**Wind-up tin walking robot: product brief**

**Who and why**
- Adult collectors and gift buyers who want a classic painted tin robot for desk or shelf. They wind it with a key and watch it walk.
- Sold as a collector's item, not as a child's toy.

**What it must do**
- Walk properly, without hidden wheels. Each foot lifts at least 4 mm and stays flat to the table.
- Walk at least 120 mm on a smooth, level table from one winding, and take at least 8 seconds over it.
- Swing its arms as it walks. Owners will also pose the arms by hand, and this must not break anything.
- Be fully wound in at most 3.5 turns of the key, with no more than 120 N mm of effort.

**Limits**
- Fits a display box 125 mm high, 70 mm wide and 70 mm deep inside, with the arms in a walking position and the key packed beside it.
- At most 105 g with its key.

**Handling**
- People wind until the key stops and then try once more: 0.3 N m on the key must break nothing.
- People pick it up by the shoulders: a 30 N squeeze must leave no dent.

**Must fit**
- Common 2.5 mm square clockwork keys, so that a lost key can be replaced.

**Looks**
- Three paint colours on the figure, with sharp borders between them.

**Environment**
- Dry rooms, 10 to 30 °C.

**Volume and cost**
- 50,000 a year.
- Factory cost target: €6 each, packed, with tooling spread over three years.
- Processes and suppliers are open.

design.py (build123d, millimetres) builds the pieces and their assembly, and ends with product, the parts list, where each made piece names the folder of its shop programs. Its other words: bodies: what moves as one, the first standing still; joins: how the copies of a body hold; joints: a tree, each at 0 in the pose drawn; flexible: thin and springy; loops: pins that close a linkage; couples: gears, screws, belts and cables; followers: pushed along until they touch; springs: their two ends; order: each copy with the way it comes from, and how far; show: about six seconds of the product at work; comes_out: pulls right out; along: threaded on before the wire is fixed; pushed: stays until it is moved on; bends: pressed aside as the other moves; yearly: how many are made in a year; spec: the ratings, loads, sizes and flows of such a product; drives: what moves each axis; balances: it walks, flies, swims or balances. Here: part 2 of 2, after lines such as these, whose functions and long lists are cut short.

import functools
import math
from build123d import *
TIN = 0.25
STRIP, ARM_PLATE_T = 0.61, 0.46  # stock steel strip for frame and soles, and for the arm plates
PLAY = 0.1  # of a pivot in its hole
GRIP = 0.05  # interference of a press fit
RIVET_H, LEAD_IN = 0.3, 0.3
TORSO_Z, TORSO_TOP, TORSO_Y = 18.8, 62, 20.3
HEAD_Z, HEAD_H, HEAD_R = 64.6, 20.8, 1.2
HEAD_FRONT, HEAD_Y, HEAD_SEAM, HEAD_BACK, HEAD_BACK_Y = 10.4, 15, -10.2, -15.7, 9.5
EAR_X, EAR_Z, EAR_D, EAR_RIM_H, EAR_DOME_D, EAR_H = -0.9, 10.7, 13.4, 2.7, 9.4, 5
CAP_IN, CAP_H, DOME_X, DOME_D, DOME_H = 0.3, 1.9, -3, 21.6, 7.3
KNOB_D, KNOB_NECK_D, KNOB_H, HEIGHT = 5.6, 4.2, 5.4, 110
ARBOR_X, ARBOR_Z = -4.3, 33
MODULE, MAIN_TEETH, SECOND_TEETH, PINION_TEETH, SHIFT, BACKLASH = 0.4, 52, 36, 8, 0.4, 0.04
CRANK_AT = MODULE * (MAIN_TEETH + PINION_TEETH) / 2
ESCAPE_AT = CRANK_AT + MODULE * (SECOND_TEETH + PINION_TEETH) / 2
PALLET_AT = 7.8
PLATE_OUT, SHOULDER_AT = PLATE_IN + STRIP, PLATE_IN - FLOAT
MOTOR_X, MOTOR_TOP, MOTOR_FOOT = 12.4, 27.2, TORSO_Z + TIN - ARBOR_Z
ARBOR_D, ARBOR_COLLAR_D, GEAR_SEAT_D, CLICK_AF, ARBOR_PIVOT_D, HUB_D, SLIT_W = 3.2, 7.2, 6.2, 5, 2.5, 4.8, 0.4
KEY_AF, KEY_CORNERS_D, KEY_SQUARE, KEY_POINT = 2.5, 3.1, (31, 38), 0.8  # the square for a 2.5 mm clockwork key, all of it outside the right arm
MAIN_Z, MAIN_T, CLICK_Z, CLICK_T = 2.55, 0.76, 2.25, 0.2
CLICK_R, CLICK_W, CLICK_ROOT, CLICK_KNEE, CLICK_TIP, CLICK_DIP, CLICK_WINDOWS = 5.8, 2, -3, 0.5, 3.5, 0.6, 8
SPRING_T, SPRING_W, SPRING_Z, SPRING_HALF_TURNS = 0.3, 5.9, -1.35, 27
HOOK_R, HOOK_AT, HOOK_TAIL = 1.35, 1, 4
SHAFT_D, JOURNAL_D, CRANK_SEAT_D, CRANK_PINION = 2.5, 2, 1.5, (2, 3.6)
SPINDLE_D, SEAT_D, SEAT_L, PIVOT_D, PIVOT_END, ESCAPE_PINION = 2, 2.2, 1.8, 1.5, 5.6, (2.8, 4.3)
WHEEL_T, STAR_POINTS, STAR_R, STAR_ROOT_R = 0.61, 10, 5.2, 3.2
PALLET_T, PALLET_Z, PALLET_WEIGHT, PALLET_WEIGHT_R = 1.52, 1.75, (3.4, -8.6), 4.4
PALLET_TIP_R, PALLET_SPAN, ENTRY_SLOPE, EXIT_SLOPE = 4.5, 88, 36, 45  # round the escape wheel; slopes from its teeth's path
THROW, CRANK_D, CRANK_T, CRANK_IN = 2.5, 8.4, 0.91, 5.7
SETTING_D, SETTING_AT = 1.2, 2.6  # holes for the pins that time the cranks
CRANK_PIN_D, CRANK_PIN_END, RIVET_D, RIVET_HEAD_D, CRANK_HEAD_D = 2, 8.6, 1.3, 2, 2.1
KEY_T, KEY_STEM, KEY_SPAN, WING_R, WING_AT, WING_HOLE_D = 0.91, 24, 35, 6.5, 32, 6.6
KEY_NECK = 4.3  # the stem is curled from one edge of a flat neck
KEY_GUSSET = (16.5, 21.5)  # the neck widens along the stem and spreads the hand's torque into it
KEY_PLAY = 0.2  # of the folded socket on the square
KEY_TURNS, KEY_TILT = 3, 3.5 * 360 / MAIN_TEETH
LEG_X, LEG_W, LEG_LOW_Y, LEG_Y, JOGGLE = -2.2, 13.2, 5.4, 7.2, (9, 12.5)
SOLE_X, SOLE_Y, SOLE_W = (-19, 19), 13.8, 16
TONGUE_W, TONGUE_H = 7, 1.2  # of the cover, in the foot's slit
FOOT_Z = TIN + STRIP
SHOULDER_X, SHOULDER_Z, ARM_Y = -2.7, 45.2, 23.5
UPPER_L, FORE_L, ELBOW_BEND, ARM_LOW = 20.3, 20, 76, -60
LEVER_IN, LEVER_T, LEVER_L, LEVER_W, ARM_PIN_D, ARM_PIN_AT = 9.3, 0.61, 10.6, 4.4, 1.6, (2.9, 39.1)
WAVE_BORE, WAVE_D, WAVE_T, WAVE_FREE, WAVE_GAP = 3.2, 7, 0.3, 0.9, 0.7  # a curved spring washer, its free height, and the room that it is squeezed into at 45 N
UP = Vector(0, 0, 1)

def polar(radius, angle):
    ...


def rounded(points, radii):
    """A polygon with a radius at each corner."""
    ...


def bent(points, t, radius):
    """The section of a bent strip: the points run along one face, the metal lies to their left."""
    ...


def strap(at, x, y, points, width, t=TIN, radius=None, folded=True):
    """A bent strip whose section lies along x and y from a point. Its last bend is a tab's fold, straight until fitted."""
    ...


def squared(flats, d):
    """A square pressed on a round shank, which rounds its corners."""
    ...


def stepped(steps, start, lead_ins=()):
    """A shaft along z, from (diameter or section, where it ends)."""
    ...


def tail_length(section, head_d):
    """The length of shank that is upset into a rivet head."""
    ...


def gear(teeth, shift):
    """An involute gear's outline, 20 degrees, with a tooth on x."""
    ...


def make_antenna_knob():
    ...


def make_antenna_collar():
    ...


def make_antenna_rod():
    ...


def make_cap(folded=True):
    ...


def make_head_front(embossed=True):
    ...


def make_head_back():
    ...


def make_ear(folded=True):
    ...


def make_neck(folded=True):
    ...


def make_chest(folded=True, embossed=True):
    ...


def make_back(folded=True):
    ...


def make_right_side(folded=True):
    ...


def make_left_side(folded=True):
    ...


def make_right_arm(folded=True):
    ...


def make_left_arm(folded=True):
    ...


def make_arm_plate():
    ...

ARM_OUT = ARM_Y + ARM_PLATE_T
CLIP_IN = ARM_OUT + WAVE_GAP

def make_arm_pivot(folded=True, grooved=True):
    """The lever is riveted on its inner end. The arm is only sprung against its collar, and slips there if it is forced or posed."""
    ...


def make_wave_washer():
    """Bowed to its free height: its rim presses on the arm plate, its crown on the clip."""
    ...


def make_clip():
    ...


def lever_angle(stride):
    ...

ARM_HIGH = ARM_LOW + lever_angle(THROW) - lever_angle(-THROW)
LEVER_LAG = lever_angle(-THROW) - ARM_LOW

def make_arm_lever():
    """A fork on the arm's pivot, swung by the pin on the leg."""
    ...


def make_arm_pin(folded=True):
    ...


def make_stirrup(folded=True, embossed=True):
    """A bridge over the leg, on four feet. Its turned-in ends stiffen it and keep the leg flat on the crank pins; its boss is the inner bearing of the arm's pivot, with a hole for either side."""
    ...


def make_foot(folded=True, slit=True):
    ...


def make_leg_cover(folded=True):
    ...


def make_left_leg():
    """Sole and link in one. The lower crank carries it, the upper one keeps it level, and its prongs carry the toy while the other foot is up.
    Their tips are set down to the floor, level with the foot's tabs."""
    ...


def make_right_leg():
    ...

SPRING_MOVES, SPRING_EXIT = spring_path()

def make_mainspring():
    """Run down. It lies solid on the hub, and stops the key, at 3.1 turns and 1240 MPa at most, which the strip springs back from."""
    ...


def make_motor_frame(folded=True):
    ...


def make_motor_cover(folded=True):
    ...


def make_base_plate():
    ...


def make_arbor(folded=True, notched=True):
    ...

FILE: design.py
def make_click():
    """Two sprung tips that drag over the main gear's windows in winding, and push their edges in running."""
    outer = CLICK_R + CLICK_W / 2
    with BuildPart() as click:
        with BuildSketch():
            Circle(4)
            with PolarLocations(0, 2):
                add(rounded([(0, CLICK_ROOT - CLICK_W), (outer, CLICK_ROOT - CLICK_W), (outer, CLICK_ROOT + 1), (outer - CLICK_W, CLICK_ROOT + 1), (outer - CLICK_W, CLICK_ROOT), (0, CLICK_ROOT)], [0, 2.5, 0, 0, 0.4, 0]))
            add(squared(CLICK_AF + 0.04, GEAR_SEAT_D - 0.16), mode=Mode.SUBTRACT)
        extrude(amount=CLICK_T)
        for side in (-1, 1):
            add(strap((side * CLICK_R, 0, 0), (0, side, 0), UP, [(CLICK_ROOT + 0.6, 0), (CLICK_KNEE, 0), (CLICK_TIP, CLICK_DIP)], CLICK_W, CLICK_T, 5 * CLICK_T))
    return click.part


def make_main_gear():
    """Its windows reach out past the circle on which the corners of the click's tips run."""
    inner, outer = CLICK_R - CLICK_W / 2 - 0.25, math.hypot(CLICK_R + CLICK_W / 2, CLICK_TIP) + 0.35
    start, end = CLICK_KNEE + 0.2, CLICK_TIP + 0.02
    with BuildSketch() as window:
        add(rounded([(inner, start), (outer, start), (outer, end), (inner, end)], 0))
        Circle(outer, mode=Mode.INTERSECT)
        fillet(window.vertices(), 0.2)
    with BuildPart() as wheel:
        with BuildSketch():
            add(gear(MAIN_TEETH, -SHIFT))
            Circle((GEAR_SEAT_D + PLAY) / 2, mode=Mode.SUBTRACT)
            with PolarLocations(0, CLICK_WINDOWS):
                add(window.sketch, mode=Mode.SUBTRACT)
        extrude(amount=MAIN_T)
    return wheel.part


def make_second_gear():
    with BuildPart() as wheel:
        with BuildSketch():
            add(gear(SECOND_TEETH, -SHIFT))
            Circle((SHAFT_D - GRIP) / 2, mode=Mode.SUBTRACT)
        extrude(amount=WHEEL_T)
    return wheel.part


def make_crankshaft(folded=True):
    """A pinion between two journals. Its ends are round and knurled, so a crank goes on at any angle, however the teeth have meshed."""
    end = CRANK_IN + CRANK_T
    steps = [(CRANK_SEAT_D, -CRANK_IN), (JOURNAL_D, -SHOULDER_AT), (SHAFT_D, CRANK_PINION[0]), (gear(PINION_TEETH, SHIFT), CRANK_PINION[1]), (SHAFT_D, SHOULDER_AT), (JOURNAL_D, CRANK_IN), (CRANK_SEAT_D, end)]
    lead_ins = [(-CRANK_IN, JOURNAL_D, LEAD_IN, 0.1), (CRANK_IN, JOURNAL_D, -LEAD_IN, 0.1), (SHOULDER_AT, SHAFT_D, -0.2, 0.07)]
    if folded:
        return stepped([(CRANK_HEAD_D, -end), *steps, (CRANK_HEAD_D, end + RIVET_H)], -end - RIVET_H, lead_ins)
    end += tail_length(CRANK_SEAT_D, CRANK_HEAD_D)
    return stepped([*steps, (CRANK_SEAT_D, end)], -end, [*lead_ins, (-end, CRANK_SEAT_D, LEAD_IN, 0.2), (end, CRANK_SEAT_D, -LEAD_IN, 0.2)])


def spindle(seat_end, beyond):
    """A shaft between two pivots, with a press seat against what lies beyond it."""
    seat = seat_end - SEAT_L
    lead_ins = [(-PIVOT_END, PIVOT_D), (seat, SEAT_D, LEAD_IN, (SEAT_D - SPINDLE_D) / 2), (PIVOT_END, PIVOT_D, -LEAD_IN)]
    return stepped([(PIVOT_D, -SHOULDER_AT), (SPINDLE_D, seat), (SEAT_D, seat_end), *beyond, (PIVOT_D, PIVOT_END)], -PIVOT_END, lead_ins)


def make_escape_shaft():
    return spindle(ESCAPE_PINION[0], [(gear(PINION_TEETH, SHIFT), ESCAPE_PINION[1]), (SPINDLE_D, SHOULDER_AT)])


def make_pallet_shaft():
    return spindle(PALLET_Z + PALLET_T, [(SEAT_D + 0.8, SHOULDER_AT)])


def make_escape_wheel():
    step = 180 / STAR_POINTS
    with BuildPart() as wheel:
        with BuildSketch():
            add(rounded([polar(STAR_ROOT_R if k % 2 else STAR_R, k * step) for k in range(2 * STAR_POINTS)], [0.2, 0.3] * STAR_POINTS))
            Circle((SEAT_D - GRIP) / 2, mode=Mode.SUBTRACT)
        extrude(amount=WHEEL_T)
    return wheel.part


def make_pallet():
    """The governor: the escape wheel rocks it, and its weight, which hangs under the shaft, holds the speed down.
    The wheel turns anticlockwise only, so both horns slope against that way, and a tooth lifts either from any place."""
    wheel, half = Vector(-PALLET_AT, 0), PALLET_SPAN / 2
    low, high = wheel + polar(PALLET_TIP_R, -half), wheel + polar(PALLET_TIP_R, half)
    outline = [
        (high + polar(3, half), 1), (high, 0.15), (high + polar(1.8, half - 90 + EXIT_SLOPE), 0.3), (wheel + (STAR_R + 0.2, 0), 1), (wheel + polar(STAR_R + 0.6, 4 - half), 0.3),
        (low, 0.15), (low + polar(3.4, -half - 90 + ENTRY_SLOPE), 0.6), (Vector(PALLET_WEIGHT), 0), (Vector(PALLET_WEIGHT[0], -5), 0), (Vector(2.5, 1), 2.5), (Vector(0, 5.1), 1.5)]
    with BuildPart() as pallet:
        with BuildSketch() as plan:
            add(rounded([p for p, _ in outline], [r for _, r in outline]))
            with Locations(PALLET_WEIGHT):
                Circle(PALLET_WEIGHT_R)
            fillet([v for v in plan.vertices() if abs((Vector(v) - Vector(PALLET_WEIGHT)).length - PALLET_WEIGHT_R) < 1e-4 and v.Y > PALLET_WEIGHT[1] + 0.1], 1)
            Circle((SEAT_D - GRIP) / 2, mode=Mode.SUBTRACT)
        extrude(amount=PALLET_T)
    return pallet.part


def make_crank():
    """While it is pressed on, a pin through its setting hole and the motor plate's holds it level: that times all four."""
    with BuildPart() as crank:
        with BuildSketch():
            Circle(CRANK_D / 2)
            Circle((CRANK_SEAT_D - GRIP) / 2, mode=Mode.SUBTRACT)
            with Locations((THROW, 0)):
                Circle(RIVET_D / 2 + 0.02, mode=Mode.SUBTRACT)
            with Locations((-SETTING_AT, 0)):
                Circle(SETTING_D / 2, mode=Mode.SUBTRACT)
        extrude(amount=CRANK_T)
    return crank.part


def make_crank_pin(folded=True):
    """Riveted into the loose crank. The leg lies between its collar and the stirrup."""
    steps, point = [(RIVET_D, CRANK_IN + CRANK_T), (2.7, LEG_Y - 0.05), (CRANK_PIN_D, CRANK_PIN_END)], (CRANK_PIN_END, CRANK_PIN_D, -LEAD_IN)
    if folded:
        return stepped([(RIVET_HEAD_D, CRANK_IN), *steps], CRANK_IN - RIVET_H, [point])
    tip = CRANK_IN - tail_length(RIVET_D, RIVET_HEAD_D)
    return stepped(steps, tip, [(tip, RIVET_D, LEAD_IN, 0.15), point])


def make_key():
    a, wing, bend = (KEY_AF + KEY_PLAY) / 2, KEY_SPAN / 2 - WING_R, 0.5
    with BuildPart() as key:
        with BuildSketch():
            add(bent([(-a, PLAY - a), (-a, a), (a, a), (a, -a), (-a, -a)], KEY_T, bend))
        extrude(amount=KEY_STEM)
        with BuildSketch(Plane.XZ.offset(a)):
            low, high, root = WING_AT - WING_R, WING_AT + WING_R, KEY_STEM + 1
            half = [(KEY_NECK + 1.5, low + 0.9), (KEY_SPAN / 2, low), (KEY_SPAN / 2, high), (wing - 3, high), (0, high - 4.5)]
            radii = [1.5, WING_R - 0.6, WING_R - 0.3, 8, 6]
            neck = [(-half[0][0], KEY_GUSSET[1]), (-a, KEY_GUSSET[0]), (a - bend, KEY_GUSSET[0]), (a - bend, root), (KEY_NECK, root)]
            add(rounded(neck + half + [(-x, y) for x, y in half[-2::-1]], [4, 0, 0, 0, 0.5] + radii + radii[-2::-1]))
            with Locations((-wing, WING_AT), (wing, WING_AT)):
                Circle(WING_HOLE_D / 2, mode=Mode.SUBTRACT)
        extrude(amount=KEY_T)
    return key.part


# ---------------------------------------------------------------- assembly


def right(x, z, out=0, angle=0):
    """A place on an axis across the robot, with z toward its right; the angle is seen from the right."""
    return Plane.XZ.location * Location((x, z, out), (0, 0, angle))


def left(x, z, out=0, angle=0):
    return right(x, z, -out, angle) * Rot(180, 0, 0)


LOWER_Z, UPPER_Z, ESCAPE_Z = ARBOR_Z - CRANK_AT, ARBOR_Z + CRANK_AT, ARBOR_Z + ESCAPE_AT
CRANK_ENDS = [(hand, z, stride) for z in (LOWER_Z, UPPER_Z) for hand, stride in ((right, -THROW), (left, THROW))]
SIDES = [(right, -THROW, ARM_LOW), (left, THROW, ARM_HIGH)]

if __name__ == "__main__":
    head, motor = Pos(0, 0, HEAD_Z), right(ARBOR_X, ARBOR_Z)
    dome = Pos(DOME_X, 0, HEAD_Z + HEAD_H + DOME_H)
    ear, foot, leg_cover, stirrup = make_ear(), make_foot(), make_leg_cover(), make_stirrup()
    crankshaft, crank, crank_pin = make_crankshaft(), make_crank(), make_crank_pin()
    wave_washer, clip = make_wave_washer(), make_clip()
    arm_plate, arm_pivot, arm_lever, arm_pin = make_arm_plate(), make_arm_pivot(), make_arm_lever(), make_arm_pin()
    assembly = Compound(children=[
        motor * make_motor_frame(),  # Motor frame-1
        motor * make_motor_cover(),  # Motor cover-1
        Pos(0, 0, TORSO_Z + TIN) * make_base_plate(),  # Base plate-1
        right(ARBOR_X, ARBOR_Z, 0, KEY_TILT) * make_arbor(),  # Arbor-1
        right(ARBOR_X, ARBOR_Z, MAIN_Z, KEY_TILT) * make_main_gear(),  # Main gear-1
        right(ARBOR_X, ARBOR_Z, CLICK_Z, KEY_TILT) * make_click(),  # Click-1
        right(ARBOR_X, ARBOR_Z, SPRING_Z) * make_mainspring(),  # Mainspring-1
        *[right(ARBOR_X, z) * crankshaft for z in (LOWER_Z, UPPER_Z)],  # Crankshaft
        right(ARBOR_X, UPPER_Z, CRANK_PINION[1], 180 / SECOND_TEETH) * make_second_gear(),  # Second gear-1
        right(ARBOR_X, ESCAPE_Z) * make_escape_shaft(),  # Escape shaft-1
        right(ARBOR_X, ESCAPE_Z, ESCAPE_PINION[0] - WHEEL_T, 120 / STAR_POINTS) * make_escape_wheel(),  # Escape wheel-1
        right(ARBOR_X + PALLET_AT, ESCAPE_Z) * make_pallet_shaft(),  # Pallet shaft-1
        right(ARBOR_X + PALLET_AT, ESCAPE_Z, PALLET_Z) * make_pallet(),  # Pallet-1
        *[hand(ARBOR_X, z, CRANK_IN, 180 * (stride < 0)) * crank for hand, z, stride in CRANK_ENDS],  # Crank
        *[hand(ARBOR_X + stride, z) * crank_pin for hand, z, stride in CRANK_ENDS],  # Crank pin
        Pos(LEG_X - THROW, 0, 0) * make_right_leg(),  # Right leg-1
        Pos(LEG_X + THROW, 0, 0) * make_left_leg(),  # Left leg-1
        *[Pos(LEG_X + side * THROW, side * SOLE_Y, FOOT_Z) * foot for side in (-1, 1)],  # Foot
        *[Pos(LEG_X + side * THROW, side * (LEG_Y + STRIP), 0) * Rot(0, 0, 90 - 90 * side) * leg_cover for side in (-1, 1)],  # Leg cover
        *[hand(LEG_X + stride + ARM_PIN_AT[0], ARM_PIN_AT[1]) * arm_pin for hand, stride, _ in SIDES],  # Arm pin
        *[motor * Rot(0, turn, 0) * stirrup for turn in (0, 180)],  # Stirrup
        *[hand(SHOULDER_X, SHOULDER_Z, 0, angle) * arm_pivot for hand, _, angle in SIDES],  # Arm pivot
        *[right(SHOULDER_X, SHOULDER_Z, -stride / THROW * (LEVER_IN + LEVER_T / 2), angle + LEVER_LAG) * arm_lever for _, stride, angle in SIDES],  # Arm lever
        *[right(SHOULDER_X, SHOULDER_Z, -stride / THROW * (ARM_Y + ARM_PLATE_T / 2), angle) * arm_plate for _, stride, angle in SIDES],  # Arm plate
        *[hand(SHOULDER_X, SHOULDER_Z, ARM_OUT + (WAVE_GAP - WAVE_FREE) / 2) * wave_washer for hand, _, _ in SIDES],  # Wave washer
        *[hand(SHOULDER_X, SHOULDER_Z, CLIP_IN) * clip for hand, _, _ in SIDES],  # Clip
        right(SHOULDER_X, SHOULDER_Z, ARM_OUT, ARM_LOW) * make_right_arm(),  # Right arm-1
        right(SHOULDER_X, SHOULDER_Z, -ARM_OUT, ARM_HIGH) * make_left_arm(),  # Left arm-1
        make_chest(),  # Chest-1
        make_back(),  # Back-1
        right(0, 0) * make_right_side(),  # Right side-1
        right(0, 0) * make_left_side(),  # Left side-1
        head * make_neck(),  # Neck-1
        head * make_head_front(),  # Head front-1
        head * make_head_back(),  # Head back-1
        *[hand(EAR_X, HEAD_Z + EAR_Z, HEAD_Y) * ear for hand in (right, left)],  # Ear
        Pos(0, 0, HEAD_Z + HEAD_H) * make_cap(),  # Cap-1
        dome * Pos(0, 0, -TIN) * make_antenna_rod(),  # Antenna rod-1
        dome * make_antenna_collar(),  # Antenna collar-1
        Pos(DOME_X, 0, HEIGHT - KNOB_H) * make_antenna_knob(),  # Antenna knob-1
        right(ARBOR_X, ARBOR_Z, KEY_SQUARE[0], KEY_TILT) * make_key(),  # Key-1
    ])


def made(name, material, finish, **more):
    return name, {"folder": name.lower().replace(" ", "_"), "material": material, "finish": finish, **more}


STEEL, WIRE, BRASS = "steel DC01", "cold-heading steel C10C", "brass C260"
OLIVE, RED, GREY, BRIGHT = "#a39f6a paint", "#c8201e paint", "#b9bcc0 paint", "zinc steel"
ACROSS, BACKWARD = [0, 1, 0], [0, -1, 0]
KEY_OUT = 20


def axis(name, on, moves, x, z, y=0, way=ACROSS, **more):
    return {"name": name, "type": "hinge", "on": on, "moves": moves, "at": [x, y, z], "axis": way, **more}


def put(*copies, way, travel):
    return {"put": list(copies), "from": way, "travel": travel}


FROM_RIGHT, FROM_LEFT, FROM_ABOVE, FROM_BELOW = [0, -1, 0], [0, 1, 0], [0, 0, 1], [0, 0, -1]
HANDS = [("right", "Right", 1, -1), ("left", "Left", 2, 1)]

product = {
    "name": "Boris wind-up tin robot",
    "yearly": 50000,
    "pieces": dict([
        made("Motor frame", STEEL, BRIGHT, set=True),
        made("Motor cover", STEEL, BRIGHT, set=True),
        made("Base plate", STEEL, BRIGHT),
        made("Arbor", WIRE, BRIGHT, set=True),
        made("Main gear", BRASS, "brass"),
        made("Click", "spring steel", "blackened steel", flexible=True),
        made("Mainspring", "spring steel", "blackened steel", flexible=True),
        made("Crankshaft", WIRE, "steel", set=True),
        made("Second gear", BRASS, "brass"),
        made("Escape shaft", WIRE, "steel"),
        made("Escape wheel", BRASS, "brass"),
        made("Pallet shaft", WIRE, "steel"),
        made("Pallet", STEEL, BRIGHT),
        made("Crank", STEEL, BRIGHT),
        made("Crank pin", BRASS, "brass", set=True),
        made("Right leg", STEEL, BRIGHT),
        made("Left leg", STEEL, BRIGHT),
        made("Foot", STEEL, RED, set=True),
        made("Leg cover", STEEL, GREY, set=True),
        made("Arm pin", BRASS, "brass", set=True),
        made("Stirrup", STEEL, BRIGHT, set=True),
        made("Arm pivot", WIRE, BRIGHT, set=True),
        made("Arm lever", "spring steel", "blackened steel"),
        made("Arm plate", STEEL, BRIGHT),
        ("Wave washer", {"bought": "curved spring washer 3.2 x 7 x 0.3, free height 0.9", "material": "spring steel", "finish": "blackened steel", "flexible": True}),
        ("Clip", {"bought": "DIN6799 2.3", "flexible": True}),
        made("Right arm", STEEL, OLIVE, set=True),
        made("Left arm", STEEL, OLIVE, set=True),
        made("Chest", STEEL, OLIVE, set=True),
        made("Back", STEEL, OLIVE, set=True),
        made("Right side", STEEL, OLIVE, set=True),
        made("Left side", STEEL, OLIVE, set=True),
        made("Neck", STEEL, RED, set=True),
        made("Head front", STEEL, OLIVE),
        made("Head back", STEEL, OLIVE),
        made("Ear", STEEL, RED, set=True),
        made("Cap", STEEL, RED, set=True),
        made("Antenna rod", WIRE, BRIGHT),
        made("Antenna collar", "brass C360", "brass"),
        made("Antenna knob", "brass C360", "brass"),
        made("Key", STEEL, "nickel"),
    ]),
    "bodies": {
        "torso": ["Motor frame-1"],
        "main gear": ["Main gear-1"],
        "arbor": ["Arbor-1", "Click-1"],
        "key": ["Key-1"],
        "lower crank": ["Crankshaft-1", *[f"{piece}-{k}" for piece in ("Crank", "Crank pin") for k in (1, 2)]],
        "upper crank": ["Crankshaft-2", "Second gear-1", *[f"{piece}-{k}" for piece in ("Crank", "Crank pin") for k in (3, 4)]],
        "escape wheel": ["Escape shaft-1", "Escape wheel-1"],
        "pallet": ["Pallet shaft-1", "Pallet-1"],
        **{f"{hand} leg": [f"{name} leg-1", f"Foot-{k}", f"Leg cover-{k}", f"Arm pin-{k}"] for hand, name, k, _ in HANDS},
        **{f"{hand} lever": [f"Arm pivot-{k}", f"Arm lever-{k}", f"Wave washer-{k}", f"Clip-{k}"] for hand, _, k, _ in HANDS},
        **{f"{hand} arm": [f"{name} arm-1", f"Arm plate-{k}"] for hand, name, k, _ in HANDS},
    },
    # Rivets are upset; all other stakes are tabs, folded over through slots
    "joins": [
        *[[a, b, "stake"] for a, b in [
            ("Motor frame-1", "Motor cover-1"), ("Motor frame-1", "Base plate-1"), ("Motor cover-1", "Base plate-1"),
            ("Stirrup-1", "Motor frame-1"), ("Stirrup-2", "Motor cover-1"), ("Arbor-1", "Click-1"),
            ("Chest-1", "Base plate-1"), ("Back-1", "Base plate-1"), ("Neck-1", "Chest-1"),
            *[(a, b) for a in ("Neck-1", "Cap-1") for b in ("Head front-1", "Head back-1")],
            *[(f"Crankshaft-{(k + 1) // 2}", f"Crank-{k}") for k in (1, 2, 3, 4)],
            *[(f"Crank pin-{k}", f"Crank-{k}") for k in (1, 2, 3, 4)],
            *[pair for _, name, k, _ in HANDS for pair in (
                (f"Foot-{k}", f"{name} leg-1"), (f"Leg cover-{k}", f"{name} leg-1"), (f"Arm pin-{k}", f"{name} leg-1"),
                (f"Arm pivot-{k}", f"Arm lever-{k}"), (f"{name} arm-1", f"Arm plate-{k}"),
                (f"{name} side-1", "Chest-1"), (f"{name} side-1", "Back-1"), (f"Ear-{k}", "Head front-1"))],
        ]],
        *[[f"Crankshaft-{(k + 1) // 2}", f"Crank-{k}", "press"] for k in (1, 2, 3, 4)],
        *[[f"Clip-{k}", f"Arm pivot-{k}", "snap"] for k in (1, 2)],
        ["Crankshaft-2", "Second gear-1", "press"], ["Escape shaft-1", "Escape wheel-1", "press"], ["Pallet shaft-1", "Pallet-1", "press"],
        ["Antenna rod-1", "Antenna collar-1", "press"], ["Antenna rod-1", "Antenna knob-1", "press"],
    ],
    "joints": [
        axis("run", "torso", "main gear", ARBOR_X, ARBOR_Z, way=BACKWARD),
        axis("wind", "main gear", "arbor", ARBOR_X, ARBOR_Z, holds_by=["Click-1", "Main gear-1"]),
        {"name": "key", "type": "slide", "on": "arbor", "moves": "key", "at": [ARBOR_X, -KEY_SQUARE[0], ARBOR_Z], "axis": FROM_RIGHT, "range": [0, KEY_OUT], "comes_out": True},
        axis("lower crank", "torso", "lower crank", ARBOR_X, LOWER_Z),
        axis("upper crank", "torso", "upper crank", ARBOR_X, UPPER_Z),
        axis("escape", "torso", "escape wheel", ARBOR_X, ESCAPE_Z, way=BACKWARD),
        # Its travel is what the escape wheel's teeth leave it, from 2 to 8 degrees one way and 4 to 13 the other
        axis("pallet", "torso", "pallet", ARBOR_X + PALLET_AT, ESCAPE_Z, range=[-13, 8]),
        *[axis(f"{hand} hip", "lower crank", f"{hand} leg", ARBOR_X + side * THROW, LOWER_Z, side * LEG_Y) for hand, _, _, side in HANDS],
        *[axis(f"{hand} shoulder", "torso", f"{hand} lever", SHOULDER_X, SHOULDER_Z, side * TORSO_Y, BACKWARD) for hand, _, _, side in HANDS],
        # Each arm slips on its pivot at 20 to 40 N mm: swinging it takes 1.2, and the lever's square bears 180. The arbor stops the right arm both ways: its range is for the lever at its lowest, as drawn, and shifts as the lever swings
        *[axis(f"{hand} slip", f"{hand} lever", f"{hand} arm", SHOULDER_X, SHOULDER_Z, side * ARM_Y, BACKWARD, holds_by=[f"Wave washer-{k}", f"Arm plate-{k}"], **({"range": [-8, 293]} if side < 0 else {})) for hand, _, k, side in HANDS],
    ],
    "loops": [
        *[{"between": [f"{hand} leg", "upper crank"], "type": "slot", "at": [ARBOR_X + side * THROW, side * LEG_Y, UPPER_Z], "axis": ACROSS, "along": [0, 0, 1]} for hand, _, _, side in HANDS],
        *[{"between": [f"{hand} lever", f"{hand} leg"], "type": "slot", "at": [LEG_X + side * THROW + ARM_PIN_AT[0], side * (LEVER_IN + LEVER_T / 2), ARM_PIN_AT[1]], "axis": ACROSS,
           "along": [math.cos(math.radians(lever_angle(side * THROW))), 0, math.sin(math.radians(lever_angle(side * THROW)))]} for hand, _, _, side in HANDS],
    ],
    "couples": [
        {"follows": "lower crank", "drive": "run", "ratio": MAIN_TEETH / PINION_TEETH, "between": ["Crankshaft-1", "Main gear-1"]},
        {"follows": "upper crank", "drive": "run", "ratio": MAIN_TEETH / PINION_TEETH, "between": ["Crankshaft-2", "Main gear-1"]},
        {"follows": "escape", "drive": "upper crank", "ratio": SECOND_TEETH / PINION_TEETH, "between": ["Escape shaft-1", "Second gear-1"]},
    ],
    "followers": [{"joint": "pallet", "between": ["Pallet-1", "Escape wheel-1"], "pushed": True}],
    "bends": [["Click-1", "Main gear-1"]],
    # A spiral, between its two hooks
    "springs": [{"copy": "Mainspring-1", "from": ["torso", [ARBOR_X - MOTOR_X - STRIP, -SPRING_Z, ARBOR_Z + SPRING_EXIT - HOOK_R - HOOK_TAIL]], "to": ["arbor", [ARBOR_X, -SPRING_Z, ARBOR_Z]]}],
    "order": [
        {"put": ["Motor frame-1"]},
        {"group": "upper crankshaft", "steps": [{"put": ["Crankshaft-2"]}, put("Second gear-1", way=FROM_RIGHT, travel=6)]},
        {"group": "escape wheel", "steps": [{"put": ["Escape shaft-1"]}, put("Escape wheel-1", way=FROM_LEFT, travel=9)]},
        {"group": "pallet", "steps": [{"put": ["Pallet shaft-1"]}, put("Pallet-1", way=FROM_LEFT, travel=9)]},
        {"group": "arbor", "steps": [{"put": ["Arbor-1"]}, put("Main gear-1", way=FROM_LEFT, travel=9), put("Click-1", way=FROM_LEFT, travel=9)]},
        put("@upper crankshaft", way=FROM_LEFT, travel=14),
        put("@escape wheel", way=FROM_LEFT, travel=14),
        put("@pallet", way=FROM_LEFT, travel=14),
        put("Crankshaft-1", way=FROM_LEFT, travel=14),
        put("@arbor", way=FROM_LEFT, travel=47),
        put("Mainspring-1", way=FROM_LEFT, travel=10),
        put("Motor cover-1", way=FROM_LEFT, travel=6),
        put("Base plate-1", way=FROM_BELOW, travel=6),
        *[step for k, side in ((1, -1), (2, 1), (3, -1), (4, 1)) for step in (
            {"group": f"crank {k}", "steps": [{"put": [f"Crank-{k}"]}, put(f"Crank pin-{k}", way=[0, side, 0], travel=4)]},
            put(f"@crank {k}", way=[0, side, 0], travel=16))],
        *[step for hand, name, k, side in HANDS for step in (
            {"group": f"{hand} leg", "steps": [
                {"put": [f"{name} leg-1"]}, put(f"Arm pin-{k}", way=[0, side, 0], travel=4),
                {"put": [f"Foot-{k}"], "path": [[0, 0, 2.5], [0, side * 18, 0]]},
                {"put": [f"Leg cover-{k}"], "path": [[0, 0, TONGUE_H + 0.1], [0, side * 18, 0]]}]},
            put(f"@{hand} leg", way=[0, side, 0], travel=32),
            {"group": f"{hand} shoulder", "steps": [{"put": [f"Arm lever-{k}"]}, put(f"Stirrup-{k}", way=[0, side, 0], travel=10), put(f"Arm pivot-{k}", way=[0, side, 0], travel=5)]},
            put(f"@{hand} shoulder", way=[0, side, 0], travel=30))],
        {"group": "cap", "steps": [{"put": ["Cap-1"]}, put("Antenna rod-1", way=FROM_BELOW, travel=26), put("Antenna collar-1", way=FROM_ABOVE, travel=18), put("Antenna knob-1", way=FROM_ABOVE, travel=6)]},
        {"group": "head and chest", "steps": [
            {"put": ["Head front-1"]}, put("Ear-1", way=FROM_RIGHT, travel=5), put("Ear-2", way=FROM_LEFT, travel=5), put("Head back-1", way=[-1, 0, 0], travel=8),
            put("@cap", way=FROM_ABOVE, travel=6), put("Neck-1", way=FROM_BELOW, travel=6), put("Chest-1", way=FROM_BELOW, travel=6)]},
        {"put": ["Back-1"], "path": [[0, 0, 2.3], [-20, 0, 0]]},
        {"put": ["@head and chest"], "path": [[0, 0, 2.3], [45, 0, 0]]},
        *[step for _, name, k, side in HANDS for step in (
            put(f"{name} side-1", way=[0, side, 0], travel=21), put(f"Arm plate-{k}", way=[0, side, 0], travel=5), put(f"Wave washer-{k}", way=[0, side, 0], travel=5),
            put(f"Clip-{k}", way=[-1, 0, 0], travel=14), put(f"{name} arm-1", way=[0, side, 0], travel=6))],
        put("Key-1", way=FROM_RIGHT, travel=22),
    ],
    "show": [{"move": {"wind": 360 * KEY_TURNS}, "seconds": 1.5}, {"move": {"run": 3600 * PINION_TEETH / MAIN_TEETH}, "seconds": 4, "steady": True}],
    # A little over three turns of the key wind the spring solid, at 100 N mm. That is 13 N mm at the cranks, where lifting the body and friction take 3:
    # it walks until 0.7 of a turn is left, 30 steps of 5 mm in about 10 seconds, while the pallet holds the cranks between 160 and 50 rpm.
    # Pivots, crank pins and coils are oiled before the shell is closed.
    "drives": [{"joint": "run", "by": ["Mainspring-1", "Main gear-1"], "rated": 0.1, "peak": 0.1, "speed": 150}],
    "balances": True,  # it walks, standing on one sole and its prongs at a time
    "spec": {
        "size": [None, None, HEIGHT],
        "grams": 91,
        "work": [{"drive": "run", "by": "spring", "out": "lower crank", "travel": 360, "newtons": 2.3, "rated": 100}],
    },
}
